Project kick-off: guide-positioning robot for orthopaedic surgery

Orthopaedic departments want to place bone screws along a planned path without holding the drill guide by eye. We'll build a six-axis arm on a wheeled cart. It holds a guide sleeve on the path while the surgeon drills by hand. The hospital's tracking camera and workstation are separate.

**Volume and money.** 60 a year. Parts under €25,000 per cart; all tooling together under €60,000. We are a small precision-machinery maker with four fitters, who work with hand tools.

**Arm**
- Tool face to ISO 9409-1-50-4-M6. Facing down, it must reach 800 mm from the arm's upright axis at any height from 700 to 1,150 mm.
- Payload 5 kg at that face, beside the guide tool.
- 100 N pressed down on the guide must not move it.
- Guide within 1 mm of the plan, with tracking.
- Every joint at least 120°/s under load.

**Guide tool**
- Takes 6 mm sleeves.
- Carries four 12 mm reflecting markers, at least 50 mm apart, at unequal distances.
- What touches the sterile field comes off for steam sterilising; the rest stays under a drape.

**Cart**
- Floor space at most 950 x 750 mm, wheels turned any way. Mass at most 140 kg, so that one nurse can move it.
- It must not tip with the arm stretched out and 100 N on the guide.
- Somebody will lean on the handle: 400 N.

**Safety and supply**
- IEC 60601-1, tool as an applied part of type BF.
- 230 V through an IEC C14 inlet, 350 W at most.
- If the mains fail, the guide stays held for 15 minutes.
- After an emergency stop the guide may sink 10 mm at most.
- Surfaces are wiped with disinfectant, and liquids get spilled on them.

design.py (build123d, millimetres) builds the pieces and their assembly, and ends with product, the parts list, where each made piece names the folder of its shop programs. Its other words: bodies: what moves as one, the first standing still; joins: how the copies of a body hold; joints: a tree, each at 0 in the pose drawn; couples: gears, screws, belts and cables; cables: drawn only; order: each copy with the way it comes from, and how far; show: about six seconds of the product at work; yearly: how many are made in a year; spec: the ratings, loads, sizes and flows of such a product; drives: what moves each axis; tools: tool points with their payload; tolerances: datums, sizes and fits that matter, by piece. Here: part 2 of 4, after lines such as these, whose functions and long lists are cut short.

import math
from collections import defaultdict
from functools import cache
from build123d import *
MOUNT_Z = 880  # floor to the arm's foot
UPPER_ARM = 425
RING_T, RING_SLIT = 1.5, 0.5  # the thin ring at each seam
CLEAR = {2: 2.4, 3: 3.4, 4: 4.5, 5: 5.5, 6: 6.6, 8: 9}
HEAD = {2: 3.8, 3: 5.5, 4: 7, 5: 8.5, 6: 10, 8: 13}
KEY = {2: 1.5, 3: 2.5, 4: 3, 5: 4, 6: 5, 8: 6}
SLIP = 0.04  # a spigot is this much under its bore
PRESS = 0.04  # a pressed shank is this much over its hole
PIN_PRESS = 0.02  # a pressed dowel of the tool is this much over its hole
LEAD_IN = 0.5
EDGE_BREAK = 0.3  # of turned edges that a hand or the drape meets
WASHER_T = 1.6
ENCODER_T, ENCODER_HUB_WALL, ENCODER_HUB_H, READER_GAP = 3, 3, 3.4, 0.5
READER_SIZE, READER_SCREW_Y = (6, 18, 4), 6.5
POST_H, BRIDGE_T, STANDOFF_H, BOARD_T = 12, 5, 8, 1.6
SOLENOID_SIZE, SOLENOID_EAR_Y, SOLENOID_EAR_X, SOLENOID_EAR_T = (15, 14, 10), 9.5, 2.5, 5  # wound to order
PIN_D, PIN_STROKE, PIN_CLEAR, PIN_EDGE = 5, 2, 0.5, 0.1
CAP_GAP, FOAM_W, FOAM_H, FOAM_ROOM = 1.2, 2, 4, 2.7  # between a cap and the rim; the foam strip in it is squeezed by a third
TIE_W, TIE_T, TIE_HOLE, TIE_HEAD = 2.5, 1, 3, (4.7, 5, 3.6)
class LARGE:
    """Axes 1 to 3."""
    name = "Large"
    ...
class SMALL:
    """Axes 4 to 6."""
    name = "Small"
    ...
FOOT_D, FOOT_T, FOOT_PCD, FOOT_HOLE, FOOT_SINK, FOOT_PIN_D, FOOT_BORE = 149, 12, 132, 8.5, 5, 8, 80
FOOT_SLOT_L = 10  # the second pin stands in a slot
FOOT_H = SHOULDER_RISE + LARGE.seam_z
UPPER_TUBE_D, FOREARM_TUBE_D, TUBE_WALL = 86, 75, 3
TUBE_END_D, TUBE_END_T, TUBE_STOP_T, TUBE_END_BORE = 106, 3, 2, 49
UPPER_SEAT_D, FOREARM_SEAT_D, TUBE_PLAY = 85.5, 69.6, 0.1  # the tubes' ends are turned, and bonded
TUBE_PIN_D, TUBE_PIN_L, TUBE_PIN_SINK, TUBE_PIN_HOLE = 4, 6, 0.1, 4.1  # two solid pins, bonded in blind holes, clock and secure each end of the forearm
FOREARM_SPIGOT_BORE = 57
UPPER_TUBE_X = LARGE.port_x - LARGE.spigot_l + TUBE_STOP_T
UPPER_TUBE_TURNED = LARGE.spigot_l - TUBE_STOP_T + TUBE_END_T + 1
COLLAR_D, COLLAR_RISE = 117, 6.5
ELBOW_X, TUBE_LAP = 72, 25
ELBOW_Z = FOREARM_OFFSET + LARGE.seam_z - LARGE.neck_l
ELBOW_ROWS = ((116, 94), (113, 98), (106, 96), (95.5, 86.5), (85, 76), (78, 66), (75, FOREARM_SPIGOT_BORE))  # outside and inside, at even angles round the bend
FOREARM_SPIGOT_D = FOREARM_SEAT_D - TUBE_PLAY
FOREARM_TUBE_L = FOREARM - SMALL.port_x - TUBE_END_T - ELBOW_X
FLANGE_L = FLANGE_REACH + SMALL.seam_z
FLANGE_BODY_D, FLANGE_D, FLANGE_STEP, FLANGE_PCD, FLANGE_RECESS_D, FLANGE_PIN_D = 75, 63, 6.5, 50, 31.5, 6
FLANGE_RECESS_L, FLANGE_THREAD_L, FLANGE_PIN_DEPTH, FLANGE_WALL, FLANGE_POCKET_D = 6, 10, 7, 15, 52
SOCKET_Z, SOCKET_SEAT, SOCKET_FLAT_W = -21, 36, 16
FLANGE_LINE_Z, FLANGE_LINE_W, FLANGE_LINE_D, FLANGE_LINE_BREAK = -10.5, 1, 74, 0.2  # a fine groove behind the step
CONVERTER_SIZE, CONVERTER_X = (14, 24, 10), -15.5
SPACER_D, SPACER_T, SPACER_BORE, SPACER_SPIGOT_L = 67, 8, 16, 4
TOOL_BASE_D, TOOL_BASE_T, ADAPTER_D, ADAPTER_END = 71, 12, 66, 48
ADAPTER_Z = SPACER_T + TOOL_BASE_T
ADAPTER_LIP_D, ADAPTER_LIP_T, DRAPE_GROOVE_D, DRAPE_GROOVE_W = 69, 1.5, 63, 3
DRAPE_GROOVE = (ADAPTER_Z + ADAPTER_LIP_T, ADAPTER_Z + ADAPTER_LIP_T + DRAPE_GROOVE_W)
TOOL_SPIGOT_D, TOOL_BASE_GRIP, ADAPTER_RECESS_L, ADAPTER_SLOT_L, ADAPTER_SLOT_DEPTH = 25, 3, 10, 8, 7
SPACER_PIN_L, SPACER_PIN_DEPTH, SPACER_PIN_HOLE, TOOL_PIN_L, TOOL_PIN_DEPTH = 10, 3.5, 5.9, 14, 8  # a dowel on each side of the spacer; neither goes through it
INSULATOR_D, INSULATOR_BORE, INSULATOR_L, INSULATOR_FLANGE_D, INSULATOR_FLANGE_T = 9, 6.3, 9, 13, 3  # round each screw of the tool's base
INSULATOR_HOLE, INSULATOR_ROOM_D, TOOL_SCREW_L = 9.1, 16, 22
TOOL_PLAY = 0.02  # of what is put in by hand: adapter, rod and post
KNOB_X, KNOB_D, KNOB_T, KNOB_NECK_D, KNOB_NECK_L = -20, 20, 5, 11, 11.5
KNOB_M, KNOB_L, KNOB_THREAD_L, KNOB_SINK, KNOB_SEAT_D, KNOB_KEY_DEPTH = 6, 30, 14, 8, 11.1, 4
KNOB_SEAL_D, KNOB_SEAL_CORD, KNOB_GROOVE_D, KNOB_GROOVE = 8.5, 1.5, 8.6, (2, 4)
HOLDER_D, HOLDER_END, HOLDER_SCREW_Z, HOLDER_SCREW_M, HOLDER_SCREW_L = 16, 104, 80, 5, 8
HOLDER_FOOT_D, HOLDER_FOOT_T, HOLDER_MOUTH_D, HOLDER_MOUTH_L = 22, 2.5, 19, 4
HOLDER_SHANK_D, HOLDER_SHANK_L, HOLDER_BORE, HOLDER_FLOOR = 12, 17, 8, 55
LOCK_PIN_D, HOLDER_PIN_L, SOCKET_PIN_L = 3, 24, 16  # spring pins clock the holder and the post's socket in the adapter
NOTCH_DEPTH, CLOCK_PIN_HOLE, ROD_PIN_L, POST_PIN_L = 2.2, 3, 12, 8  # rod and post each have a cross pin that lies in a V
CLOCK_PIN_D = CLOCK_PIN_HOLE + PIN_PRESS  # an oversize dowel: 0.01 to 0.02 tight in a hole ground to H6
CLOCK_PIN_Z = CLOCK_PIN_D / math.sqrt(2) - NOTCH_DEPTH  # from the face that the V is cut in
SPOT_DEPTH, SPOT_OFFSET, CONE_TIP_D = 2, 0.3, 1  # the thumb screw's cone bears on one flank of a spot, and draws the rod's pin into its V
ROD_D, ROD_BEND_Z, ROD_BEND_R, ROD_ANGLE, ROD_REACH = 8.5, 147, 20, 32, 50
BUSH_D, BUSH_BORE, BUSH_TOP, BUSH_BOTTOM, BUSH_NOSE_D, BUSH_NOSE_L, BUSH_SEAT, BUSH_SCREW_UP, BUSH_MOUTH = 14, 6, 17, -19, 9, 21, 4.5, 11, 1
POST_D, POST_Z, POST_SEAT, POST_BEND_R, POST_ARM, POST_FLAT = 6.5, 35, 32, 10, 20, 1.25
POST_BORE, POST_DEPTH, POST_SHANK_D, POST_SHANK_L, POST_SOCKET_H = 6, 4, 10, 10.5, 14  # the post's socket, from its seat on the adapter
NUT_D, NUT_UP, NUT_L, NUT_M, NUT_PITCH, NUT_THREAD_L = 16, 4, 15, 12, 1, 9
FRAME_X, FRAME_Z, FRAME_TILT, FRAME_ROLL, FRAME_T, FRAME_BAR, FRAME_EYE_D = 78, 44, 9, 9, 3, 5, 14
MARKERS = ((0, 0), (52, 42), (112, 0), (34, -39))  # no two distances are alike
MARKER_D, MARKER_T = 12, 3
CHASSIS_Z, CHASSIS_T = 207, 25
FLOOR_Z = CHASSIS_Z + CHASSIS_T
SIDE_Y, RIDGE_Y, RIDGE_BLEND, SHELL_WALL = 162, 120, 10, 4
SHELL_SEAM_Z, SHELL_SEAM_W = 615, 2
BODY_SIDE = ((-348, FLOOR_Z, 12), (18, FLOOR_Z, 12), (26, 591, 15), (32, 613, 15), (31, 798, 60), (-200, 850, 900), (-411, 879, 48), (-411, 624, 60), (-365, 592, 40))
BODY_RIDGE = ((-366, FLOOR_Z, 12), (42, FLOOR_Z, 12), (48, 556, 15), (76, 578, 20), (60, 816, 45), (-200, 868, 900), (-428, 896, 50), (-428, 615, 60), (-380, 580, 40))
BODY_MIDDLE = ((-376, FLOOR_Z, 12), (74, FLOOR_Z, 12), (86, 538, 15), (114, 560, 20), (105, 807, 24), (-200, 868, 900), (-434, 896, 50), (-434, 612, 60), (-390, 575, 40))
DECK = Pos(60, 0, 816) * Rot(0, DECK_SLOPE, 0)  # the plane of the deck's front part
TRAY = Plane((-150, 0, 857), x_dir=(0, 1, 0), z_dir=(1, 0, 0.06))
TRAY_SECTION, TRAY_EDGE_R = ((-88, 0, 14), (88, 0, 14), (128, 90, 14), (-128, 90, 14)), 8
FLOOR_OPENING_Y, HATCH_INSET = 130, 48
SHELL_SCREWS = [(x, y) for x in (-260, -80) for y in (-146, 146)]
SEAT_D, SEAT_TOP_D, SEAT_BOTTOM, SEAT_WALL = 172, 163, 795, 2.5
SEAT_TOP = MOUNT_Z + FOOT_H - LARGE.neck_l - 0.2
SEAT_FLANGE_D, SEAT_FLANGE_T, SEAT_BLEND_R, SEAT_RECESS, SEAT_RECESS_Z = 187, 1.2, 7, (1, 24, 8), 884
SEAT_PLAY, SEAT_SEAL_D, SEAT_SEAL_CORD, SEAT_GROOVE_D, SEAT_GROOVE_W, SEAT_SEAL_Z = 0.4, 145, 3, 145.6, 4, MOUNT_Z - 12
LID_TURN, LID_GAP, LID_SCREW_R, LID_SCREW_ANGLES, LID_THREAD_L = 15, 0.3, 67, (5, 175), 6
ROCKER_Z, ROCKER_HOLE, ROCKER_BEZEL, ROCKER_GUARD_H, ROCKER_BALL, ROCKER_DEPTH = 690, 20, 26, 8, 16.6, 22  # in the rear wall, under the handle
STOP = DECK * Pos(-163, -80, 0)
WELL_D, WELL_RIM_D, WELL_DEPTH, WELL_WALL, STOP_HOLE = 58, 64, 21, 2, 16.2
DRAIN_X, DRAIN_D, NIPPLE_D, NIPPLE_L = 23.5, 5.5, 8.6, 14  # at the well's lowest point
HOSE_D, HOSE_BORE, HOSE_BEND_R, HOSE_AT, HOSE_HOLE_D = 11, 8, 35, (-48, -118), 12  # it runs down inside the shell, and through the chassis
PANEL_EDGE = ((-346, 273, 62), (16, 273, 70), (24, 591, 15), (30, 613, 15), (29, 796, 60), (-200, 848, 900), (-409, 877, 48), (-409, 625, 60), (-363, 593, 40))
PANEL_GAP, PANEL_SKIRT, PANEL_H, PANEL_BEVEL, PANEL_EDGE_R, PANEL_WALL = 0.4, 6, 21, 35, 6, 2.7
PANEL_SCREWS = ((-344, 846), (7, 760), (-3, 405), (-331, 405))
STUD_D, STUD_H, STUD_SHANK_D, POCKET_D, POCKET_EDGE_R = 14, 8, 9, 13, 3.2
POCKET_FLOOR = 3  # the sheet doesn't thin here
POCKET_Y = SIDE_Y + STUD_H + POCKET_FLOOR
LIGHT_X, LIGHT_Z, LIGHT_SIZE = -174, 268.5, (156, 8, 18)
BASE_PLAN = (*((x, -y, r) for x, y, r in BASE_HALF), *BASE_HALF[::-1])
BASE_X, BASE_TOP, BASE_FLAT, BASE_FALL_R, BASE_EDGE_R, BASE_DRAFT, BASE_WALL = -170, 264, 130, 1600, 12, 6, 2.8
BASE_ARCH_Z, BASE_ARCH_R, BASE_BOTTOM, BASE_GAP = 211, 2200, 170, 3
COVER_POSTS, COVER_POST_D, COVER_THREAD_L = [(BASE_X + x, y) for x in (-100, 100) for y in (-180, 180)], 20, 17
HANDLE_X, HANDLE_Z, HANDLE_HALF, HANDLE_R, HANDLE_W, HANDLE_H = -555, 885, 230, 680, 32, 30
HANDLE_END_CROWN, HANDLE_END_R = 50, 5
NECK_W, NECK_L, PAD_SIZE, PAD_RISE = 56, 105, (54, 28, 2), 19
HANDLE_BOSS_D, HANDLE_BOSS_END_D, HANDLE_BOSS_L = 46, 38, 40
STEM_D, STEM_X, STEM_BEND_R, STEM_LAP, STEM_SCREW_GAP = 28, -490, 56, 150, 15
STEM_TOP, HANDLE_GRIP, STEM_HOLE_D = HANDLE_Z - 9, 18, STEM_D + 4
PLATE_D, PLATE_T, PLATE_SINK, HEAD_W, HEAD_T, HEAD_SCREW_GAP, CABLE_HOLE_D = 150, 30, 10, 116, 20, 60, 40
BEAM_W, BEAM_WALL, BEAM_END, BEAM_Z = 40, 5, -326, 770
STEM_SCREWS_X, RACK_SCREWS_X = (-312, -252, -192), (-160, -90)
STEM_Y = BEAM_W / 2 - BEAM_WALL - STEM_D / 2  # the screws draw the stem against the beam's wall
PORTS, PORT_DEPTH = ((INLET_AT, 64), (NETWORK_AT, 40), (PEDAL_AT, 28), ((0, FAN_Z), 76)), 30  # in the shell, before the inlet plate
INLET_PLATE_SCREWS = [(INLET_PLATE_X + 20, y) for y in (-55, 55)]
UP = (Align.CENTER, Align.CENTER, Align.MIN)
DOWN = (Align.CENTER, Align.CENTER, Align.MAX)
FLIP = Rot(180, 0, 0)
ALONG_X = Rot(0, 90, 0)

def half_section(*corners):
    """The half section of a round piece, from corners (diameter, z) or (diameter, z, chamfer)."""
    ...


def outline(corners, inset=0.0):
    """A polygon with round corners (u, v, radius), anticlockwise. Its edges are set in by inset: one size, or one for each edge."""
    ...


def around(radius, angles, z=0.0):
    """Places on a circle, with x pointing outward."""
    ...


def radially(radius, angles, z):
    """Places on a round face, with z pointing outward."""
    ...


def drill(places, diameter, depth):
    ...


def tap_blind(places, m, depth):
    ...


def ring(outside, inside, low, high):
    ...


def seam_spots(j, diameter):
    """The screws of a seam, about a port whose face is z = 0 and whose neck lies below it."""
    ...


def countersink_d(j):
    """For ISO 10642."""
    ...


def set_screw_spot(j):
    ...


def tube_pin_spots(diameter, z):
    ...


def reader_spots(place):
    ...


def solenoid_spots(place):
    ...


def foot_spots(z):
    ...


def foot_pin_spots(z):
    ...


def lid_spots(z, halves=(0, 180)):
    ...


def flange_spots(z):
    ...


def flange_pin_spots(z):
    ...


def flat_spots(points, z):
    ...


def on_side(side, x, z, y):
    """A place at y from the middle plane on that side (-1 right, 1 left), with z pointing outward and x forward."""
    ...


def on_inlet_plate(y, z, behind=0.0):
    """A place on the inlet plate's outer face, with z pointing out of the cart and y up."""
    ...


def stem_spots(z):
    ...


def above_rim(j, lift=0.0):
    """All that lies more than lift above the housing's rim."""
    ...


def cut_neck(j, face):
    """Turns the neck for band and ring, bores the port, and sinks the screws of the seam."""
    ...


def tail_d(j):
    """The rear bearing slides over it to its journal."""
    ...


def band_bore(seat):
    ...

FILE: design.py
def circlip(j):
    """DIN 471, as it sits on the floor of its groove."""
    inner, across = j.clip_groove_d / 2, (j.clip_gap + j.clip_lug_w) / 2
    down = math.sqrt((inner + j.clip_lug - j.clip_hole) ** 2 - across**2)
    with BuildPart() as part:
        with BuildSketch() as flat:
            with Locations((0, 0.2 * j.clip_w)):
                Circle(inner + 0.8 * j.clip_w)
            with Locations((-across, -0.6 * inner), (across, -0.6 * inner)):
                Rectangle(j.clip_lug_w, inner + j.clip_lug, align=(Align.CENTER, Align.MAX))
            Circle(inner + j.clip_lug, mode=Mode.INTERSECT)
            Circle(inner, mode=Mode.SUBTRACT)
            Rectangle(j.clip_gap, inner + 2 * j.clip_lug, align=(Align.CENTER, Align.MAX), mode=Mode.SUBTRACT)
            fillet(flat.vertices(), 0.15 * j.clip_w)
            with Locations((-across, -down), (across, -down)):
                Circle(j.clip_hole / 2, mode=Mode.SUBTRACT)  # for the pliers
        extrude(amount=j.clip_t)
    return part.part


def motor_encoder_ring(j):
    """A light press on the shaft's tail, down to the upper circlip."""
    bore, low = tail_d(j) - 0.02, 2 - j.clip_t
    with BuildPart() as part:
        revolve(half_section((bore, 0, 0.3), (bore + 3, 0), (bore + 3, low), (j.encoder_d, low), (j.encoder_d, low + ENCODER_T), (bore, low + ENCODER_T)), Axis.Z)
    return part.part


def output_encoder_ring(j):
    """A set screw in its hub holds it on the cable tube, so that the joint can be opened."""
    bore, hub, face = j.tube_bearing[0], j.tube_bearing[0] + 2 * ENCODER_HUB_WALL, 1 + ENCODER_T
    with BuildPart() as part:
        revolve(half_section((bore, 0), (bore + 2, 0), (bore + 2, 1), (j.encoder_d, 1), (j.encoder_d, face), (hub, face), (hub, face + ENCODER_HUB_H), (bore, face + ENCODER_HUB_H)), Axis.Z)
        drill([set_screw_spot(j)], 2, ENCODER_HUB_WALL + 1)
    return part.part


def cable_tie(j):
    """Through the board and round the bus cable's sleeve: the joint's twist ends here, before the plug."""
    width, height = j.bus_d + TIE_HOLE - TIE_T, BOARD_T + j.plug_up + j.bus_d / 2
    with BuildPart() as part:
        with BuildSketch(Plane.YZ):
            with Locations((0, height / 2)):
                RectangleRounded(width + 2 * TIE_T, height + 2 * TIE_T, TIE_T + 0.3)
                RectangleRounded(width, height, 0.3, mode=Mode.SUBTRACT)
        extrude(amount=TIE_W / 2, both=True)
        with Locations((0, (width + TIE_HEAD[1]) / 2, BOARD_T)):
            Box(*TIE_HEAD, align=UP)
    return part.part


def encoder_head(hole, sink=0.0):
    with BuildPart() as part:
        Box(*READER_SIZE, align=UP)
        chamfer(part.edges().filter_by(Axis.Z), 0.5)
        drill(reader_spots(Pos(0, 0, READER_SIZE[2])), hole, READER_SIZE[2])
        if sink:
            drill(reader_spots(Pos(0, 0, READER_SIZE[2])), HEAD[2] + 0.4, sink)
    return part.part


def make_solenoid():
    length, width, height = SOLENOID_SIZE
    with BuildPart() as part:
        Box(length, width, height, align=(Align.MIN, Align.CENTER, Align.MIN))
        with BuildSketch():
            with Locations((SOLENOID_EAR_X, 0)):
                SlotCenterToCenter(2 * SOLENOID_EAR_Y, 5, rotation=90)
        extrude(amount=SOLENOID_EAR_T)
        drill(solenoid_spots(Pos(0, 0, SOLENOID_EAR_T)), CLEAR[2], SOLENOID_EAR_T)
        drill([Pos(0, 0, height / 2) * Rot(0, -90, 0)], PIN_D + 0.1, length - 1)
    return part.part


def make_brake_pin():
    """Drawn pulled back, as it stands while the joint has power."""
    with BuildPart() as part:
        revolve(half_section((0, PIN_CLEAR - 2), (PIN_D, PIN_CLEAR - 2, PIN_EDGE), (PIN_D, SOLENOID_SIZE[0] - 1), (0, SOLENOID_SIZE[0] - 1)), Axis.Z)
    return part.part


def o_ring(bore, cord):
    with BuildPart() as part:
        Torus((bore + cord) / 2, cord / 2)
    return part.part


def cap_seal(j):
    """A foam strip, stuck into the cap's rebate; drawn at its free height."""
    squeeze, outside = (FOAM_H - FOAM_ROOM) / 2, j.barrel_d - 1
    with BuildPart() as part:
        add(ring(outside, outside - 2 * FOAM_W, 0, j.barrel_d))
        add(above_rim(j, -squeeze), mode=Mode.INTERSECT)
        add(above_rim(j, FOAM_ROOM + squeeze), mode=Mode.SUBTRACT)
    return part.part


def standoff(m, height, stud, depth):
    with BuildPart() as part:
        with BuildSketch():
            RegularPolygon(HEAD[m] / 2, 6, major_radius=False)
        extrude(amount=height)
        Cylinder(m / 2, stud, align=DOWN)
        drill([Pos(0, 0, height)], m, depth)
    return part.part


def cap_screw(m, length):
    with BuildPart() as part:
        revolve(half_section((0, -length), (m, -length, 0.12 * m), (m, 0), (HEAD[m], 0), (HEAD[m], m, 0.1 * m), (0, m)), Axis.Z)
        with BuildSketch(Plane.XY.offset(m)):
            RegularPolygon(KEY[m] / 2, 6, major_radius=False)
        extrude(amount=-0.55 * m, mode=Mode.SUBTRACT)
    return part.part


def button_screw(m, length):
    with BuildPart() as part:
        revolve(half_section((0, -length), (m, -length, 0.12 * m), (m, 0), (1.9 * m, 0), (1.9 * m, 0.08 * m), (1.7 * m, 0.22 * m), (0.8 * m, 0.55 * m), (0, 0.55 * m)), Axis.Z)
        with BuildSketch(Plane.XY.offset(0.55 * m)):
            RegularPolygon(0.3 * m, 6, major_radius=False)
        extrude(amount=-0.35 * m, mode=Mode.SUBTRACT)
    return part.part


def countersunk_screw(m, length):
    with BuildPart() as part:
        revolve(half_section((0, -length), (m, -length, 0.14 * m), (m, -0.62 * m), (2.24 * m, 0), (0, 0)), Axis.Z)
        with BuildSketch():
            RegularPolygon((m + 1) / 4, 6, major_radius=False)
        extrude(amount=-0.44 * m, mode=Mode.SUBTRACT)
    return part.part


def thumb_screw(m, length, tip=0.0):
    """DIN 464: a knurled head on a collar. With a tip's diameter it ends in a cone."""
    point = (m - tip) / 2 if tip else 0.12 * m
    with BuildPart() as part:
        revolve(half_section((0, -length), (m, -length, point), (m, 0), (2 * m, 0), (2 * m, 1.5 * m), (4 * m, 1.5 * m, 0.4), (4 * m, 2.4 * m, 0.4), (0, 2.4 * m)), Axis.Z)
    return part.part


def set_screw(m, length):
    with BuildPart() as part:
        revolve(half_section((0, -length), (m, -length, 0.12 * m), (m, 0), (0, 0)), Axis.Z)
        with BuildSketch():
            RegularPolygon(0.225 * m, 6, major_radius=False)
        extrude(amount=-0.58 * m, mode=Mode.SUBTRACT)
    return part.part


def spring_pin(diameter, length):
    """ISO 8752, as it sits in its hole."""
    with BuildPart() as part:
        revolve(half_section((0.6 * diameter, -length), (diameter, -length, 0.1 * diameter), (diameter, 0, 0.1 * diameter), (0.6 * diameter, 0)), Axis.Z)
        with Locations((0, -diameter / 2, 0)):
            Box(0.12 * diameter, diameter, length, align=DOWN, mode=Mode.SUBTRACT)
    return part.part


def dowel(diameter, length):
    with BuildPart() as part:
        revolve(half_section((0, 0), (diameter, 0, 0.1 * diameter), (diameter, length, 0.1 * diameter), (0, length)), Axis.Z)
    return part.part


def make_nut():
    with BuildPart() as part:
        with BuildSketch():
            RegularPolygon(3.5, 6, major_radius=False)
            Circle(2, mode=Mode.SUBTRACT)
        extrude(amount=3.2)
    return part.part


def make_washer():
    return ring(12, 6.4, 0, WASHER_T)


# ================================================================ foot, tubes, elbow and tool flange
def make_foot():
    with BuildPart() as part:
        revolve(half_section((FOOT_BORE, 0), (FOOT_D, 0, LEAD_IN), (FOOT_D, FOOT_T, LEAD_IN), (LARGE.port_d, FOOT_T), (LARGE.port_d, FOOT_H), (FOOT_BORE, FOOT_H)), Axis.Z)
        cut_neck(LARGE, Pos(0, 0, FOOT_H))
        drill(foot_spots(FOOT_T), FOOT_HOLE, FOOT_T)
        drill(foot_spots(FOOT_T), HEAD[8] + 1, FOOT_SINK)
        tap_blind(lid_spots(FOOT_T), 3, LID_THREAD_L)
        drill(foot_pin_spots(FOOT_T)[:1], FOOT_PIN_D, FOOT_T)
        with BuildSketch(foot_pin_spots(0)[1]):
            SlotOverall(FOOT_SLOT_L, FOOT_PIN_D + SLIP)
        extrude(amount=FOOT_T, mode=Mode.SUBTRACT)
    return part.part


def upper_tube_ends():
    """The faces of the two ports, on the upper tube's own axis."""
    lap = LARGE.port_x - UPPER_TUBE_X
    return Pos(0, 0, lap), Pos(0, 0, UPPER_ARM - 2 * UPPER_TUBE_X - lap) * FLIP


def make_upper_tube():
    """The tips of the seam's screws enter its holes, and pin it in its bonded ends."""
    bore, end, length, turned = UPPER_TUBE_D - 2 * TUBE_WALL, UPPER_SEAT_D - TUBE_PLAY, UPPER_ARM - 2 * UPPER_TUBE_X, UPPER_TUBE_TURNED
    with BuildPart() as part:
        revolve(half_section((bore, 0), (end, 0, LEAD_IN), (end, turned), (UPPER_TUBE_D, turned), (UPPER_TUBE_D, length - turned), (end, length - turned), (end, length, LEAD_IN), (bore, length)), Axis.Z)
        for face in upper_tube_ends():
            drill([face * spot for spot in seam_spots(LARGE, UPPER_TUBE_D)], CLEAR[LARGE.seam_m], TUBE_WALL + 0.5)
    return part.part


def make_upper_tube_end():
    j, seat = LARGE, UPPER_SEAT_D
    with BuildPart() as part:
        revolve(half_section((UPPER_TUBE_D - 2 * TUBE_WALL, -j.spigot_l), (j.spigot_d - j.spigot_play, -j.spigot_l, LEAD_IN), (j.spigot_d - j.spigot_play, 0), (TUBE_END_D, 0), (TUBE_END_D, TUBE_END_T, LEAD_IN),
                             (seat, TUBE_END_T, LEAD_IN), (seat, TUBE_STOP_T - j.spigot_l), (UPPER_TUBE_D - 2 * TUBE_WALL, TUBE_STOP_T - j.spigot_l)), Axis.Z)
        drill(seam_spots(j, j.spigot_d), j.seam_m, (j.spigot_d - seat) / 2 + 0.5)
    return part.part


def make_collar():
    """The pale yellow ring that covers the screws at each end of the upper tube."""
    low, neck, tube = RING_T - LARGE.neck_l, band_bore(LARGE.neck_d), band_bore(UPPER_TUBE_D)
    with BuildPart() as part:
        revolve(half_section((neck, low), (COLLAR_D, low), (COLLAR_D, COLLAR_RISE), (tube, COLLAR_RISE), (tube, TUBE_END_T), (TUBE_END_D + 0.4, TUBE_END_T), (TUBE_END_D + 0.4, 0), (neck, 0)), Axis.Z)
        fillet(part.edges().filter_by(GeomType.CIRCLE).group_by(Axis.Z)[-1].sort_by(SortBy.RADIUS)[-1], 8)
    return part.part


def elbow_bend(column):
    """The elbow's skin (column 0) or its room (1): circles that swing round the inside corner."""
    last, sections = len(ELBOW_ROWS) - 1, []
    for k, row in enumerate(ELBOW_ROWS):
        swing = ELBOW_X - (ELBOW_X - ELBOW_Z) * (1 - math.cos(math.pi * k / last)) / 2
        sections.append(Pos(ELBOW_X, 0, ELBOW_Z) * Rot(0, -90 * k / last, 0) * Pos(-swing, 0, 0) * Face(Wire.make_circle(row[column] / 2)))
    with BuildPart() as part:
        loft(sections)
    return part.part


def make_elbow():
    j, spigot = LARGE, Pos(ELBOW_X, 0, 0) * ALONG_X
    with BuildPart() as part:
        add(elbow_bend(0))
        add(elbow_bend(1), mode=Mode.SUBTRACT)
        add(ring(j.neck_d, j.spigot_d - 2, ELBOW_Z, ELBOW_Z + j.neck_l))
        cut_neck(j, Pos(0, 0, ELBOW_Z + j.neck_l))
        revolve(spigot * half_section((FOREARM_SPIGOT_BORE, 0), (FOREARM_SPIGOT_D, 0), (FOREARM_SPIGOT_D, TUBE_LAP, LEAD_IN), (FOREARM_SPIGOT_BORE, TUBE_LAP)), Axis.X)  # bonded into the tube
        drill([spigot * spot for spot in tube_pin_spots(FOREARM_TUBE_D, TUBE_LAP / 2)], TUBE_PIN_HOLE, TUBE_PIN_SINK + TUBE_PIN_L)
    return part.part


def forearm_pin_spots(diameter):
    return tube_pin_spots(diameter, TUBE_LAP / 2) + tube_pin_spots(diameter, FOREARM_TUBE_L - TUBE_LAP / 2)


def make_forearm_tube():
    bore, seat, length, turned = FOREARM_TUBE_D - 2 * TUBE_WALL, FOREARM_SEAT_D, FOREARM_TUBE_L, TUBE_LAP + 1
    with BuildPart() as part:
        revolve(half_section((seat, 0, LEAD_IN), (FOREARM_TUBE_D, 0), (FOREARM_TUBE_D, length), (seat, length, LEAD_IN), (seat, length - turned), (bore, length - turned), (bore, turned), (seat, turned)), Axis.Z)
        drill(forearm_pin_spots(FOREARM_TUBE_D), TUBE_PIN_HOLE, 2 * TUBE_WALL)
    return part.part


def make_forearm_tube_end():
    j, top, bore = SMALL, TUBE_END_T + TUBE_LAP, FOREARM_SPIGOT_BORE
    with BuildPart() as part:
        revolve(half_section((TUBE_END_BORE, -j.spigot_l), (j.spigot_d - j.spigot_play, -j.spigot_l, LEAD_IN), (j.spigot_d - j.spigot_play, 0), (FOREARM_TUBE_D, 0), (FOREARM_TUBE_D, TUBE_END_T), (FOREARM_SPIGOT_D, TUBE_END_T),
                             (FOREARM_SPIGOT_D, top, LEAD_IN), (bore, top), (bore, TUBE_END_T + 2), (TUBE_END_BORE, TUBE_END_T + 2)), Axis.Z)
        drill(seam_spots(j, j.spigot_d), j.seam_m, (j.spigot_d - TUBE_END_BORE) / 2 + 0.5)
        drill(tube_pin_spots(FOREARM_TUBE_D, TUBE_END_T + TUBE_LAP / 2), TUBE_PIN_HOLE, TUBE_PIN_SINK + TUBE_PIN_L)
    return part.part


FLANGE_PORT = Pos(0, 0, -FLANGE_L) * FLIP
SOCKET = Pos(SOCKET_SEAT, 0, SOCKET_Z) * ALONG_X


def make_tool_flange():
    """Its face is ISO 9409-1-50-4-M6."""
    shoulder, low, high = SMALL.neck_l - FLANGE_L, FLANGE_LINE_Z, FLANGE_LINE_Z + FLANGE_LINE_W
    groove = ((FLANGE_BODY_D, low, FLANGE_LINE_BREAK), (FLANGE_LINE_D, low), (FLANGE_LINE_D, high), (FLANGE_BODY_D, high, FLANGE_LINE_BREAK))
    with BuildPart() as part:
        revolve(half_section((0, -FLANGE_WALL), (FLANGE_POCKET_D, -FLANGE_WALL), (FLANGE_POCKET_D, -FLANGE_L), (SMALL.neck_d, -FLANGE_L), (SMALL.neck_d, shoulder),
                             (FLANGE_BODY_D, shoulder, EDGE_BREAK), *groove, (FLANGE_BODY_D, -FLANGE_STEP, 1.5), (FLANGE_D, -FLANGE_STEP),
                             (FLANGE_D, 0, LEAD_IN), (FLANGE_RECESS_D, 0, LEAD_IN), (FLANGE_RECESS_D, -FLANGE_RECESS_L), (0, -FLANGE_RECESS_L)), Axis.Z)
        cut_neck(SMALL, FLANGE_PORT)
        tap_blind(flange_spots(0), 6, FLANGE_THREAD_L)
        drill(flange_pin_spots(0), FLANGE_PIN_D, FLANGE_PIN_DEPTH)
        with Locations(SOCKET):
            Box(SOCKET_FLAT_W, FLANGE_BODY_D, 2, align=UP, mode=Mode.SUBTRACT)
        drill([SOCKET], 8, SOCKET_SEAT - FLANGE_POCKET_D / 2 + 1)
    return part.part


def make_tool_socket():
    """An M8 socket of eight pins, under its screwed cap; this tool has no lead."""
    with BuildPart() as part:
        revolve(half_section((0, -10), (8, -10, 0.5), (8, 0), (11, 0), (11, 6, 1), (0, 6)), Axis.Z)
    return part.part


def make_tool_converter():
    """Potted, with flying leads."""
    with BuildPart() as part:
        Box(*CONVERTER_SIZE, align=DOWN)
        fillet(part.edges().filter_by(Axis.Z), 1)
    return part.part


# ================================================================ the tool
BUSH = Pos(0, 0, ROD_BEND_Z) * Rot(0, ROD_ANGLE, 0) * Pos(0, 0, ROD_REACH) * ALONG_X  # z runs up the guide's axis, and the rod comes from +x
POST_END = Pos(FRAME_X, 0, FRAME_Z) * Rot(0, 90 - FRAME_TILT, 0)  # x runs back along the post's bent end, under the frame's long bar
FRAME = POST_END * Rot(-FRAME_ROLL, 0, 0) * Pos(0, 0, POST_D / 2 - POST_FLAT)

KNOB = Pos(KNOB_X, 0, ADAPTER_END - KNOB_SINK)
POST_SOCKET = radially(POST_SEAT, (0,), POST_Z)[0]  # z runs up the post
HOLDER_PIN = Pos(HOLDER_PIN_L / 2, 0, POST_Z) * ALONG_X  # driven in through the socket's hole
SOCKET_PIN = Pos(FLANGE_PCD / 2, 0, POST_Z - SOCKET_PIN_L / 2) * FLIP  # driven in through the dowel's slot
ROD_PIN, POST_PIN = Pos(0, 0, HOLDER_END + CLOCK_PIN_Z) * Rot(-90, 0, 0), POST_SOCKET * Pos(0, 0, POST_SOCKET_H + CLOCK_PIN_Z) * Rot(-90, 0, 0)  # on the axis; z runs out along the V
SPOT = radially((HOLDER_BORE - TOOL_PLAY) / 2, (0,), HOLDER_SCREW_Z + SPOT_OFFSET)[0]
NUT_FLOOR = POST_SOCKET_H + CLOCK_PIN_Z + CLOCK_PIN_D / 2 - NUT_UP  # it bears on the post's pin
POST_THREAD_TOP = NUT_UP + NUT_THREAD_L - 1.5 * NUT_PITCH


def make_spacer_ring():
    """The white ring between the flange and the tool's base: it centres the one on the other, and insulates them."""
    rear, front, top = FLANGE_RECESS_D - 0.06, TOOL_SPIGOT_D - 0.06, SPACER_T + SPACER_SPIGOT_L
    with BuildPart() as part:
        revolve(half_section((SPACER_BORE, -5), (rear, -5, LEAD_IN), (rear, 0), (SPACER_D, 0, 1), (SPACER_D, SPACER_T, 1), (front, SPACER_T), (front, top, LEAD_IN), (SPACER_BORE, top)), Axis.Z)
        drill(flange_spots(SPACER_T), INSULATOR_HOLE, SPACER_T)
        drill([spot * FLIP for spot in flange_pin_spots(0)], SPACER_PIN_HOLE, SPACER_PIN_DEPTH)
    return part.part


def make_insulating_bush():
    """Leaves 4.25 of creepage and 2.7 of air between its screw and the tool, which is an applied part of type BF (IEC 60601-1)."""
    with BuildPart() as part:
        revolve(half_section((INSULATOR_BORE, -INSULATOR_L), (INSULATOR_D, -INSULATOR_L, 0.3), (INSULATOR_D, 0), (INSULATOR_FLANGE_D, 0), (INSULATOR_FLANGE_D, INSULATOR_FLANGE_T), (INSULATOR_BORE, INSULATOR_FLANGE_T)), Axis.Z)
    return part.part


def make_tool_base():
    """Stays on the arm, inside the drape. The sterile adapter goes onto its spigot and dowel, metal to metal, and the knob draws it down."""
    spigot, floor, top = TOOL_SPIGOT_D - TOOL_PLAY, SPACER_T + SPACER_SPIGOT_L + 0.5, ADAPTER_Z + ADAPTER_RECESS_L - 1
    with BuildPart() as part:
        revolve(half_section((SPACER_BORE, floor), (TOOL_SPIGOT_D, floor), (TOOL_SPIGOT_D, SPACER_T, LEAD_IN), (TOOL_BASE_D, SPACER_T, LEAD_IN), (TOOL_BASE_D, ADAPTER_Z, 1), (spigot, ADAPTER_Z),
                             (spigot, top, LEAD_IN), (SPACER_BORE, top)), Axis.Z)
        drill(flange_spots(ADAPTER_Z), INSULATOR_HOLE, TOOL_BASE_T)
        drill(flange_spots(ADAPTER_Z), INSULATOR_ROOM_D, TOOL_BASE_T - TOOL_BASE_GRIP)
        drill(flange_pin_spots(ADAPTER_Z), FLANGE_PIN_D - PIN_PRESS, TOOL_PIN_DEPTH)
        drill([Pos(KNOB_X, 0, ADAPTER_Z)], KNOB_M, TOOL_BASE_T)
    return part.part


def make_tool_adapter():
    """Carries both guide and markers, and comes off for sterilising. It is the sterile barrier: the drape's elastic cuff lies in its groove, and an O-ring shuts the knob's hole."""
    floor, (low, high) = ADAPTER_Z + ADAPTER_RECESS_L, DRAPE_GROOVE
    with BuildPart() as part:
        revolve(half_section((HOLDER_SHANK_D, floor), (TOOL_SPIGOT_D, floor), (TOOL_SPIGOT_D, ADAPTER_Z, LEAD_IN), (ADAPTER_LIP_D, ADAPTER_Z, EDGE_BREAK), (ADAPTER_LIP_D, low, EDGE_BREAK), (DRAPE_GROOVE_D, low),
                             (DRAPE_GROOVE_D, high), (ADAPTER_D, high, EDGE_BREAK), (ADAPTER_D, ADAPTER_END, 1.5), (HOLDER_SHANK_D, ADAPTER_END)), Axis.Z)
        drill([KNOB], CLEAR[KNOB_M], ADAPTER_END - ADAPTER_Z)
        drill([KNOB * Pos(0, 0, KNOB_SINK)], KNOB_SEAT_D, KNOB_SINK)
        with Locations(KNOB * Pos(0, 0, KNOB_SINK)):
            Cone(0, KNOB_SEAT_D / 2 + LEAD_IN, KNOB_SEAT_D / 2 + LEAD_IN, align=DOWN, mode=Mode.SUBTRACT)
        with BuildSketch(*flange_pin_spots(ADAPTER_Z)):
            SlotOverall(ADAPTER_SLOT_L, FLANGE_PIN_D + TOOL_PLAY)
        extrude(amount=ADAPTER_SLOT_DEPTH, mode=Mode.SUBTRACT)
        drill([POST_SOCKET * Pos(0, 0, 2)], NUT_D + 1, 2)
        drill([POST_SOCKET], POST_SHANK_D, POST_SHANK_L + 1)
        drill([POST_SOCKET], LOCK_PIN_D, POST_SEAT + HOLDER_PIN_L / 2 + 1)
        drill([SOCKET_PIN * Pos(0, 0, 3)], LOCK_PIN_D, SOCKET_PIN_L + 4)
    return part.part


def make_tool_knob():
    """Run down by hand, and tightened to 4 N m with a torque key: that clamps with 3300 N, where 100 N on the guide pries with 1500."""
    top, (low, high) = KNOB_NECK_L + KNOB_T, KNOB_GROOVE
    with BuildPart() as part:
        revolve(half_section((0, -KNOB_L), (KNOB_M, -KNOB_L, 0.7), (KNOB_M, 0), (KNOB_NECK_D, 0, 0.3), (KNOB_NECK_D, low), (KNOB_GROOVE_D, low), (KNOB_GROOVE_D, high), (KNOB_NECK_D, high),
                             (KNOB_NECK_D, KNOB_NECK_L), (KNOB_D, KNOB_NECK_L, 0.4), (KNOB_D, top, 0.4), (0, top)), Axis.Z)
        with BuildSketch(Plane.XY.offset(top)):
            RegularPolygon(KEY[KNOB_M] / 2, 6, major_radius=False)
        extrude(amount=-KNOB_KEY_DEPTH, mode=Mode.SUBTRACT)
        drill([Pos(0, 0, top)], KEY[KNOB_M] + 0.1, KNOB_KEY_DEPTH + 1.5)  # the broach's pilot
    return part.part


def notch(top):
    """The section of a V of 90 degrees. It is cut on one side only, so that the pin seats one way."""
    return Face(Wire.make_polygon([(0, 0, top - NOTCH_DEPTH), (NOTCH_DEPTH, 0, top), (-NOTCH_DEPTH, 0, top)]))


def make_rod_holder():
    """Pressed into the adapter, and pinned. The V at its mouth sets the rod's angle and depth."""
    low, shank, foot, mouth = ADAPTER_END - HOLDER_SHANK_L, HOLDER_SHANK_D + PRESS, ADAPTER_END + HOLDER_FOOT_T, HOLDER_END - HOLDER_MOUTH_L
    with BuildPart() as part:
        revolve(half_section((0, low), (shank, low, LEAD_IN), (shank, ADAPTER_END), (HOLDER_FOOT_D, ADAPTER_END), (HOLDER_FOOT_D, foot, LEAD_IN), (HOLDER_D, foot),
                             (HOLDER_D, mouth), (HOLDER_MOUTH_D, mouth), (HOLDER_MOUTH_D, HOLDER_END, LEAD_IN), (HOLDER_BORE, HOLDER_END, LEAD_IN), (HOLDER_BORE, HOLDER_FLOOR), (0, HOLDER_FLOOR)), Axis.Z)
        extrude(notch(HOLDER_END), HOLDER_MOUTH_D, dir=(0, 1, 0), mode=Mode.SUBTRACT)
        drill([HOLDER_PIN], LOCK_PIN_D, HOLDER_PIN_L)
        drill(radially(HOLDER_D / 2, (0,), HOLDER_SCREW_Z), HOLDER_SCREW_M, HOLDER_D / 2)
    return part.part


ROD_END, ROD_GROUND_TO = HOLDER_FLOOR + 1.5, HOLDER_END + 3


def make_guide_rod():
    with BuildPart() as part:
        with BuildLine():
            FilletPolyline((0, 0, ROD_GROUND_TO), (0, 0, ROD_BEND_Z), (BUSH * Pos(BUSH_SEAT, 0, 0)).position, radius=ROD_BEND_R)
        with BuildSketch(Plane.XY.offset(ROD_GROUND_TO)):
            Circle(ROD_D / 2)
        sweep()
        revolve(half_section((0, ROD_END), (HOLDER_BORE - TOOL_PLAY, ROD_END, 0.2), (HOLDER_BORE - TOOL_PLAY, ROD_GROUND_TO), (0, ROD_GROUND_TO)), Axis.Z)
        drill([ROD_PIN * Pos(0, 0, ROD_D)], CLOCK_PIN_HOLE, 2 * ROD_D)
        with Locations(SPOT):
            Cone(0, SPOT_DEPTH, SPOT_DEPTH, align=DOWN, mode=Mode.SUBTRACT)
    return part.part

def make_guide_bush():
    """A cone at its mouth leads the sleeve in."""
    tip = BUSH_BOTTOM - BUSH_NOSE_L
    with BuildPart() as part:
        revolve(half_section((BUSH_BORE, tip), (BUSH_NOSE_D, tip, LEAD_IN), (BUSH_NOSE_D, BUSH_BOTTOM), (BUSH_D, BUSH_BOTTOM, 1), (BUSH_D, BUSH_TOP, LEAD_IN), (BUSH_BORE, BUSH_TOP, BUSH_MOUTH)), Axis.Z)
        drill(radially(BUSH_D / 2, (0,), 0), ROD_D + 0.1, BUSH_D / 2 - BUSH_SEAT)
        drill(radially(BUSH_D / 2, (180,), BUSH_SCREW_UP), 3, BUSH_D / 2)
    return part.part


def make_post_socket():
    """Pressed into the adapter, and pinned. The V in its top sets the angle and height of the marker frame."""
    shank, nose = POST_SHANK_D + PRESS, NUT_M - 1.4 * NUT_PITCH
    with BuildPart() as part:
        revolve(half_section((0, -POST_SHANK_L), (shank, -POST_SHANK_L, LEAD_IN), (shank, 0), (NUT_M, 0), (NUT_M, POST_THREAD_TOP, LEAD_IN), (nose, POST_THREAD_TOP), (nose, POST_SOCKET_H, 0.2),
                             (POST_BORE, POST_SOCKET_H, 0.3), (POST_BORE, -POST_DEPTH), (0, -POST_DEPTH)), Axis.Z)
        extrude(notch(POST_SOCKET_H), NUT_M, dir=(0, 1, 0), mode=Mode.SUBTRACT)
        drill([POST_SOCKET.inverse() * SOCKET_PIN], LOCK_PIN_D, SOCKET_PIN_L)
    return part.part


POST_FOOT, POST_GROUND_TO = POST_SEAT - POST_DEPTH + 1, POST_SEAT + POST_SOCKET_H + 2


def post_corners():
    """The marker post's centre line: its foot in the socket, its bend, and its end under the frame's long bar."""
    along = (FRAME_Z - POST_Z) / math.cos(math.radians(FRAME_TILT))
    return Vector(POST_FOOT, 0, POST_Z), (POST_END * Pos(along, 0, 0)).position, (POST_END * Pos(along + POST_BEND_R + POST_ARM, 0, 0)).position


def make_marker_post():
    start, shank = Vector(POST_GROUND_TO, 0, POST_Z), POST_BORE - TOOL_PLAY
    with BuildPart() as part:
        with BuildLine():
            FilletPolyline(start, *post_corners()[1:], radius=POST_BEND_R)
        with BuildSketch(Plane(start, z_dir=(1, 0, 0))):
            Circle(POST_D / 2)
        sweep()
        revolve(Pos(0, 0, POST_Z) * ALONG_X * half_section((0, POST_FOOT), (shank, POST_FOOT, 0.2), (shank, POST_GROUND_TO), (0, POST_GROUND_TO)), Axis(start, (1, 0, 0)))
        drill([POST_PIN * Pos(0, 0, POST_D)], CLOCK_PIN_HOLE, 2 * POST_D)
        split(bisect_by=Plane(FRAME), keep=Keep.BOTTOM)  # the frame is brazed to this flat
    return part.part


def make_post_nut():
    """A knurled union nut, captive on the post: it presses the post's pin into the V."""
    core = NUT_M - NUT_PITCH
    with BuildPart() as part:
        revolve(half_section((NUT_M, 0), (NUT_D, 0, LEAD_IN), (NUT_D, NUT_L, 1.5), (POST_D + 0.2, NUT_L), (POST_D + 0.2, NUT_FLOOR), (core, NUT_FLOOR), (core, NUT_THREAD_L), (NUT_M, NUT_THREAD_L)), Axis.Z)
    return part.part


def make_marker_frame():
    spots = [Vector(*spot) for spot in MARKERS]
    with BuildPart() as part:
        with BuildSketch() as frame:
            for a, b in ((0, 1), (1, 2), (2, 3), (3, 0), (0, 2), (1, 3)):
                SlotCenterPoint((spots[a] + spots[b]) / 2, spots[b], FRAME_BAR)
            with Locations(*MARKERS):
                Circle(FRAME_EYE_D / 2)
            fillet(frame.vertices(), 0.6)
        extrude(amount=FRAME_T)
        drill(flat_spots(MARKERS, FRAME_T), 3, FRAME_T)
    return part.part


def make_marker():
    with BuildPart() as part:
        revolve(half_section((0, -FRAME_T), (3, -FRAME_T), (3, 0), (MARKER_D, 0), (MARKER_D, MARKER_T, 1), (0, MARKER_T)), Axis.Z)
    return part.part


# ================================================================ the cart's covers
def across(y):
    """The upright plane at y; its sketch has the cart's x and z."""
    return Plane.XZ.offset(-y)


def edge_slopes(outer, inner, run):
    """How far each edge of one outline lies outside the other's, for each millimetre of run."""
    slopes = []
    for k in range(len(outer)):
        a, b, c, d = (Vector(*corners[(k + step) % len(outer)][:2]) for corners in (outer, inner) for step in (0, 1))
        slopes.append((b - a).normalized().cross(c + d - a - b).Z / 2 / run)
    return slopes


def mix(first, second, share):
    return [tuple(a + (b - a) * share for a, b in zip(p, q)) for p, q in zip(first, second)]


def body_corners(y):
    """The body's outline at y from the middle plane: a crown, a blend over the ridge, and a straight bevel to the flat side."""
    y = abs(y)
    crown, bevel = mix(BODY_MIDDLE, BODY_RIDGE, (y / RIDGE_Y) ** 2), mix(BODY_RIDGE, BODY_SIDE, (y - RIDGE_Y) / (SIDE_Y - RIDGE_Y))
    if abs(y - RIDGE_Y) >= RIDGE_BLEND:
        return crown if y < RIDGE_Y else bevel
    share = (y - RIDGE_Y + RIDGE_BLEND) / (2 * RIDGE_BLEND)
    return mix(mix(body_corners(RIDGE_Y - RIDGE_BLEND), BODY_RIDGE, share), mix(BODY_RIDGE, body_corners(RIDGE_Y + RIDGE_BLEND), share), share)


def body_section(y, wall):
    slopes = edge_slopes(body_corners(y - 0.5), body_corners(y + 0.5), 1)
    return across(y) * outline(body_corners(y), [wall * math.hypot(1, slope) for slope in slopes])


@cache
def body_solid(wall=0.0):
    """The body's skin, or the room in it, with a tray sunk into the deck."""
    inner, outer = RIDGE_Y - RIDGE_BLEND, RIDGE_Y + RIDGE_BLEND
    with BuildPart() as part:
        loft([body_section(y, wall) for y in (-inner, 0, inner)])
        for way in (-1, 1):
            loft([body_section(way * y, wall) for y in (inner, RIDGE_Y, outer)])
            loft([body_section(way * y, wall) for y in (outer, SIDE_Y - wall)])
        extrude(TRAY * outline(TRAY_SECTION, -wall), 400, both=True, mode=Mode.SUBTRACT)
        fillet(part.edges(Select.NEW), TRAY_EDGE_R - wall)
    return part.part


HATCH = ((-346, 273, 70), (16, 273, 70), (29, 796, 70), (-409, 862, 70), (-409, 625, 90), (-363, 570, 40))
FLOOR_CUT_ANGLE, FLOOR_CUT_H = 44, 14  # the floor is routed out aslant, while the shell lies on its side
FLOOR_PLANE = Plane((0, 0, FLOOR_Z + SHELL_WALL / 2), x_dir=(1, 0, 0), z_dir=Vector(0, 1, 0).rotate(Axis.X, -FLOOR_CUT_ANGLE))
FLOOR_HALF = [(x, y * math.sin(math.radians(FLOOR_CUT_ANGLE)), r) for x, y, r in ((-365, 60, 9), (-360, 86, 9), (-337, FLOOR_OPENING_Y, 9), (12, FLOOR_OPENING_Y, 9), (61, 44, 9))]
STEM_HOLE = Pos(BODY_MIDDLE[6][0], STEM_Y, BEAM_Z) * Rot(0, -90, 0)
ROCKER = Pos(BODY_MIDDLE[6][0], 0, ROCKER_Z) * Rot(0, -90, 0)
FLOOR_OPENING = (*((x, -y, r) for x, y, r in FLOOR_HALF), *FLOOR_HALF[::-1])


def floor_opening():
    with BuildPart() as part:
        extrude(FLOOR_PLANE * outline(FLOOR_OPENING), 150, both=True)
        split(bisect_by=Plane.XY.offset(FLOOR_Z + FLOOR_CUT_H), keep=Keep.BOTTOM)
    return part.part


def shell_seam(side):
    """The ends of the level seam across a front bevel; it runs out over both edges."""
    ends = []
    for y in (SIDE_Y, RIDGE_Y + RIDGE_BLEND):
        (x0, z0, _), (x1, z1, _) = body_corners(y)[3:5]
        ends.append(Vector(x0 + (x1 - x0) * (SHELL_SEAM_Z - z0) / (z1 - z0), side * y, SHELL_SEAM_Z))
    way = (ends[1] - ends[0]).normalized()
    return ends[0] - way * SHELL_SEAM_W, ends[1] + way * 2 * RIDGE_BLEND


def make_body_shell():
    with BuildPart() as part:
        add(body_solid())
        add(body_solid(SHELL_WALL), mode=Mode.SUBTRACT)
        for side in (-1, 1):
            extrude(across(side * SIDE_Y) * outline(HATCH, HATCH_INSET), 2 * SHELL_WALL, both=True, mode=Mode.SUBTRACT)
            drill([on_side(side, x, z, SIDE_Y) for x, z in PANEL_SCREWS], STUD_SHANK_D + 0.1, 2 * SHELL_WALL)
            drill([on_side(side, LIGHT_X, LIGHT_Z, SIDE_Y)], 6, 2 * SHELL_WALL)
            start, end = shell_seam(side)
            drill([Location(Plane(start, z_dir=start - end))], SHELL_SEAM_W, (end - start).length)
        add(floor_opening(), mode=Mode.SUBTRACT)
        drill(flat_spots(SHELL_SCREWS, FLOOR_Z + 2 * SHELL_WALL), 8, 2 * SHELL_WALL)
        drill([Pos(0, 0, MOUNT_Z)], SEAT_D + 1, MOUNT_Z - SEAT_BOTTOM)
        drill([STOP * Pos(0, 0, 1)], WELL_D + 0.4, 2 * SHELL_WALL)
        drill([STEM_HOLE * Pos(0, 0, 20)], STEM_HOLE_D, 40)
        drill([ROCKER * Pos(0, 0, 1)], ROCKER_HOLE, 2 * SHELL_WALL)
        for at, d in PORTS:
            drill([on_inlet_plate(*at, -PORT_DEPTH)], d, PORT_DEPTH)
    return part.part


def panel_solid(side, wall=0.0):
    """A side panel's skin, or the room under it: a low skirt, a wide bevel and a flat face, with a pocket for each screw."""
    lean = math.atan2(PANEL_H - PANEL_SKIRT, PANEL_BEVEL)
    rows = ((PANEL_GAP, wall), (PANEL_SKIRT - 0.7 * wall, 1 + 0.9 * wall), (PANEL_H - wall, PANEL_BEVEL + wall * math.tan(lean / 2)))
    with BuildPart() as part:
        loft([across(side * (SIDE_Y + height)) * outline(PANEL_EDGE, inset) for height, inset in rows], ruled=True)
        fillet([edge for edge in part.edges() if abs(abs(edge.center().Y) - SIDE_Y - rows[1][0]) < 0.01], PANEL_EDGE_R - wall)
        with Locations(*[on_side(side, x, z, SIDE_Y + STUD_H if wall else POCKET_Y) for x, z in PANEL_SCREWS]):
            Cone(POCKET_D / 2 + 0.7 * wall, POCKET_D / 2 + 0.7 * wall + 4, 16, align=UP, mode=Mode.SUBTRACT)
        fillet(part.edges(Select.LAST).filter_by(lambda edge: edge.geom_type not in (GeomType.LINE, GeomType.CIRCLE)), POCKET_EDGE_R - wall)
    return part.part


def side_panel(side):
    with BuildPart() as part:
        add(panel_solid(side))
        add(panel_solid(side, PANEL_WALL), mode=Mode.SUBTRACT)
        drill([on_side(side, x, z, POCKET_Y) for x, z in PANEL_SCREWS], 7, POCKET_FLOOR)
    return part.part


def make_right_panel():
    return side_panel(-1)


def make_left_panel():
    return side_panel(1)


def make_panel_stud():
    """Bonded into the shell; a panel's screw goes into it."""
    with BuildPart() as part:
        revolve(half_section((5, -SHELL_WALL - 1), (STUD_SHANK_D, -SHELL_WALL - 1, LEAD_IN), (STUD_SHANK_D, 0), (STUD_D, 0), (STUD_D, STUD_H, LEAD_IN), (5, STUD_H)), Axis.Z)
    return part.part


def base_solid(wall=0.0):
    """The base cover's skin, or the room under it: four legs that fall away from a flat middle."""
    top, reach, draft = BASE_TOP - wall, 300, math.tan(math.radians(BASE_DRAFT))
    fall = BASE_FALL_R - math.sqrt(BASE_FALL_R**2 - reach**2)
    with BuildPart() as part:
        loft([Plane.XY.offset(z) * outline(BASE_PLAN, wall + (z - BASE_BOTTOM) * draft) for z in (BASE_BOTTOM, BASE_TOP + 5)])
        with BuildSketch(Plane.XZ):
            with BuildLine():
                rear, front = BASE_X - BASE_FLAT, BASE_X + BASE_FLAT
                Line((rear, top), (front, top))
                TangentArc((front, top), (front + reach, top - fall), tangent=(1, 0))
                TangentArc((rear, top), (rear - reach, top - fall), tangent=(-1, 0))
                Polyline((front + reach, top - fall), (front + reach, 0), (rear - reach, 0), (rear - reach, top - fall))
            make_face()
        extrude(amount=reach, both=True, mode=Mode.INTERSECT)
        tops = part.faces().filter_by(lambda face: face.normal_at().Z > 0.9)
        fillet([edge for edge in tops.edges() if edge.bounding_box().size.Y < 2 * SIDE_Y], BASE_EDGE_R - wall)
    return part.part


def base_opening():
    """The hole in the base cover that the body stands in."""
    (rear_side, front_side), (rear_ridge, front_ridge), (rear, front) = ((rows[0][0] - BASE_GAP - 2, rows[1][0] + BASE_GAP + 1) for rows in (BODY_SIDE, BODY_RIDGE, BODY_MIDDLE))
    half = ((rear, 0.5 * RIDGE_Y, 100), (rear_ridge, RIDGE_Y + 2, 20), (rear_side, SIDE_Y + BASE_GAP, 12), (front_side, SIDE_Y + BASE_GAP, 12), (front_ridge + 1, RIDGE_Y + 2, 20), (front, 0.45 * RIDGE_Y, 100))
    return (*((x, -y, r) for x, y, r in half), *half[::-1])


def make_base_cover():
    with BuildPart() as part:
        add(base_solid())
        add(base_solid(BASE_WALL), mode=Mode.SUBTRACT)
        with Locations(Pos(BASE_X, 0, BASE_ARCH_Z - BASE_ARCH_R) * Rot(90, 0, 0)):
            Cylinder(BASE_ARCH_R, 700, mode=Mode.SUBTRACT)
        extrude(Plane.XY.offset(FLOOR_Z) * outline(base_opening()), 60, mode=Mode.SUBTRACT)
    return part.part


def make_cover_post():
    """Bonded under the base cover."""
    with BuildPart() as part:
        Cylinder(COVER_POST_D / 2, BASE_TOP - BASE_WALL - FLOOR_Z, align=UP)
        tap_blind([FLIP], 6, COVER_THREAD_L)
    return part.part


def make_seat_collar():
    """A sleeve round the mounting plate and the arm's foot. Its blend is bedded on the deck in sealant, and the plate's O-ring bears in its bore."""
    bore = PLATE_D + SEAT_PLAY
    with BuildPart() as part:
        revolve(half_section((0, SEAT_BOTTOM), (SEAT_D, SEAT_BOTTOM), (SEAT_TOP_D, SEAT_TOP), (0, SEAT_TOP)), Axis.Z)
        fillet(part.edges().filter_by(GeomType.CIRCLE).sort_by(Axis.Z)[-1], 3)
        with Locations(DECK):
            Box(2 * SEAT_FLANGE_D, 2 * SEAT_FLANGE_D, SEAT_FLANGE_T, align=UP)
        fillet(part.faces().filter_by(Plane(DECK)).sort_by(Axis.Z)[-1].inner_wires().edges(), SEAT_BLEND_R)
        Cylinder(SEAT_FLANGE_D / 2, MOUNT_Z + SEAT_D, align=UP, mode=Mode.INTERSECT)
        revolve(half_section((0, SEAT_BOTTOM), (SEAT_D - 2 * SEAT_WALL, SEAT_BOTTOM), (SEAT_D - 2 * SEAT_WALL - 4, SEAT_SEAL_Z - 20), (bore, SEAT_SEAL_Z - 8), (bore, SEAT_TOP), (0, SEAT_TOP)), Axis.Z, mode=Mode.SUBTRACT)
        with BuildSketch(Plane.YZ.offset(SEAT_TOP_D / 2 - SEAT_RECESS[0])):
            with Locations((0, SEAT_RECESS_Z)):
                RectangleRounded(*SEAT_RECESS[1:], 2)
        extrude(amount=SEAT_WALL, mode=Mode.SUBTRACT)
    return part.part


def make_seat_lid():
    """Half of the ring that shuts the seat. With both halves off, the foot's four screws can be reached and the arm lifted away whole."""
    low = MOUNT_Z + FOOT_T
    with BuildPart() as part:
        add(ring(PLATE_D, LARGE.barrel_d + 1, low, SEAT_TOP))
        split(bisect_by=Plane(Rot(0, 0, LID_TURN) * on_side(1, 0, 0, LID_GAP / 2)), keep=Keep.TOP)
        drill([spot * FLIP for spot in foot_spots(low)], HEAD[8] + 1, 8 - FOOT_SINK + 0.5)
        drill(lid_spots(SEAT_TOP, (0,)), CLEAR[3], SEAT_TOP - low)
        with Locations(*lid_spots(SEAT_TOP, (0,))):
            Cone(0, countersink_d(SMALL) / 2, countersink_d(SMALL) / 2, align=DOWN, mode=Mode.SUBTRACT)
    return part.part


DRAIN = Pos(DRAIN_X, 0, -WELL_DEPTH - WELL_WALL)


def make_stop_well():
    """What is spilled into it leaves by the nipple in its floor."""
    inside = WELL_D - 2 * WELL_WALL
    with BuildPart() as part:
        revolve(half_section((STOP_HOLE, -WELL_DEPTH - WELL_WALL), (WELL_D, -WELL_DEPTH - WELL_WALL, 1), (WELL_D, 0), (WELL_RIM_D, 0), (WELL_RIM_D, 1.5, 0.7), (inside, 1.5, 0.7), (inside, -WELL_DEPTH), (STOP_HOLE, -WELL_DEPTH)), Axis.Z)
        with Locations(DRAIN):
            Cylinder(NIPPLE_D / 2, NIPPLE_L, align=DOWN)
        chamfer(part.edges().sort_by(Axis.Z)[0], LEAD_IN)
        drill([DRAIN * Pos(0, 0, WELL_WALL)], DRAIN_D, WELL_WALL + NIPPLE_L)
    return part.part


def make_drain_hose():
    """Stretched over the well's nipple; it ends under the chassis, clear of all that is live."""
    start, knee = ((STOP * DRAIN * Pos(0, 0, -drop)).position for drop in (2, NIPPLE_L + HOSE_BEND_R))
    with BuildPart() as part:
        with BuildLine():
            FilletPolyline(start, knee, (*HOSE_AT, knee.Z - 2 * HOSE_BEND_R), (*HOSE_AT, CHASSIS_Z - 15), radius=HOSE_BEND_R)
        with BuildSketch(Plane(start, z_dir=knee - start)):
            Circle(HOSE_D / 2)
            Circle(HOSE_BORE / 2, mode=Mode.SUBTRACT)
        sweep()
    return part.part


PAD_X = STEM_X + 4


def beyond_handle_end():
    """All that lies past a blunt end, whose crown is its draft; z runs out along the bar."""
    with BuildPart() as part:
        with BuildSketch(Plane.YZ):
            Rectangle(2 * HANDLE_W, 2 * HANDLE_W)
            with Locations((0, -HANDLE_END_CROWN)):
                Circle(HANDLE_END_CROWN, mode=Mode.SUBTRACT)
        extrude(amount=HANDLE_W, both=True)
    return part.part


def handle_blank():
    """A bar that curves forward to blunt ends, and flows into the neck that carries the pad and the stem's boss."""
    sweep_angle = math.degrees(math.asin(HANDLE_HALF / HANDLE_R))
    with BuildPart() as part:
        with BuildSketch(Plane.XY.offset(HANDLE_Z)) as plan:
            SlotArc(Edge.make_circle(HANDLE_R, Plane((HANDLE_X + HANDLE_R, 0, 0)), 180 - sweep_angle, 180 + sweep_angle), HANDLE_W)
            with Locations((HANDLE_X, 0)):
                Rectangle(NECK_L, NECK_W, align=(Align.MIN, Align.CENTER))
            corners = plan.vertices().filter_by(lambda v: abs(abs(v.Y) - NECK_W / 2) < 0.01).group_by(Axis.X)
            fillet(corners[-1], 18)
            fillet(plan.vertices().filter_by(lambda v: abs(abs(v.Y) - NECK_W / 2) < 0.01).group_by(Axis.X)[0], 40)
        extrude(amount=HANDLE_H / 2, both=True)
        fillet(part.faces().filter_by(Axis.Z).edges(), HANDLE_H / 2 - 0.5)
        for side in (-1, 1):
            add(Pos(HANDLE_X + HANDLE_R, 0, HANDLE_Z) * around(HANDLE_R, (180 + side * sweep_angle,))[0] * Rot(-90 * side, 0, 0) * Pos(0, 0, -2) * beyond_handle_end(), mode=Mode.SUBTRACT)
        fillet(part.faces().filter_by(lambda face: abs(face.center().Y) > HANDLE_HALF - HANDLE_END_R).edges(), HANDLE_END_R)
        with BuildSketch(Plane.XY.offset(HANDLE_Z + 4)):
            with Locations((PAD_X, 0)):
                RectangleRounded(PAD_SIZE[0] + 10, PAD_SIZE[1] + 12, 9)
        extrude(amount=PAD_RISE - 4, taper=8)
        with Locations((STEM_X, 0, HANDLE_Z)):
            Cone(HANDLE_BOSS_END_D / 2, HANDLE_BOSS_D / 2, HANDLE_BOSS_L, align=DOWN)
        fillet(part.edges(Select.NEW), 3)
        fillet(part.edges().sort_by(Axis.Z)[0], 2)
    return part.part


def make_handle():
    with BuildPart() as part:
        add(handle_blank())
        drill([Pos(STEM_X, 0, STEM_TOP)], STEM_D + 0.2, HANDLE_BOSS_L)
        drill(stem_spots(HANDLE_Z + PAD_RISE), CLEAR[6], HANDLE_H)
        drill(stem_spots(HANDLE_Z + PAD_RISE), HEAD[6] + 1, HANDLE_Z + PAD_RISE - STEM_TOP - HANDLE_GRIP)
    return part.part


def make_handle_pad():
    with BuildPart() as part:
        with BuildSketch():
            RectangleRounded(*PAD_SIZE[:2], 5)
        extrude(amount=PAD_SIZE[2])
    return part.part


def make_handle_stem():
    with BuildPart() as part:
        with BuildLine():
            FilletPolyline((BEAM_END + STEM_LAP, 0, BEAM_Z), (STEM_X, 0, BEAM_Z), (STEM_X, 0, STEM_TOP), radius=STEM_BEND_R)
        with BuildSketch(Plane((BEAM_END + STEM_LAP, 0, BEAM_Z), z_dir=(1, 0, 0))):
            Circle(STEM_D / 2)
        sweep()
        tap_blind(stem_spots(STEM_TOP), 6, 14)
        tap_blind([on_side(1, x, BEAM_Z, STEM_D / 2) for x in STEM_SCREWS_X], 8, 18)
    return part.part


# ================================================================ the cart's frame
def chassis_threads():
    return flat_spots(SHELL_SCREWS + INLET_PLATE_SCREWS, FLOOR_Z)
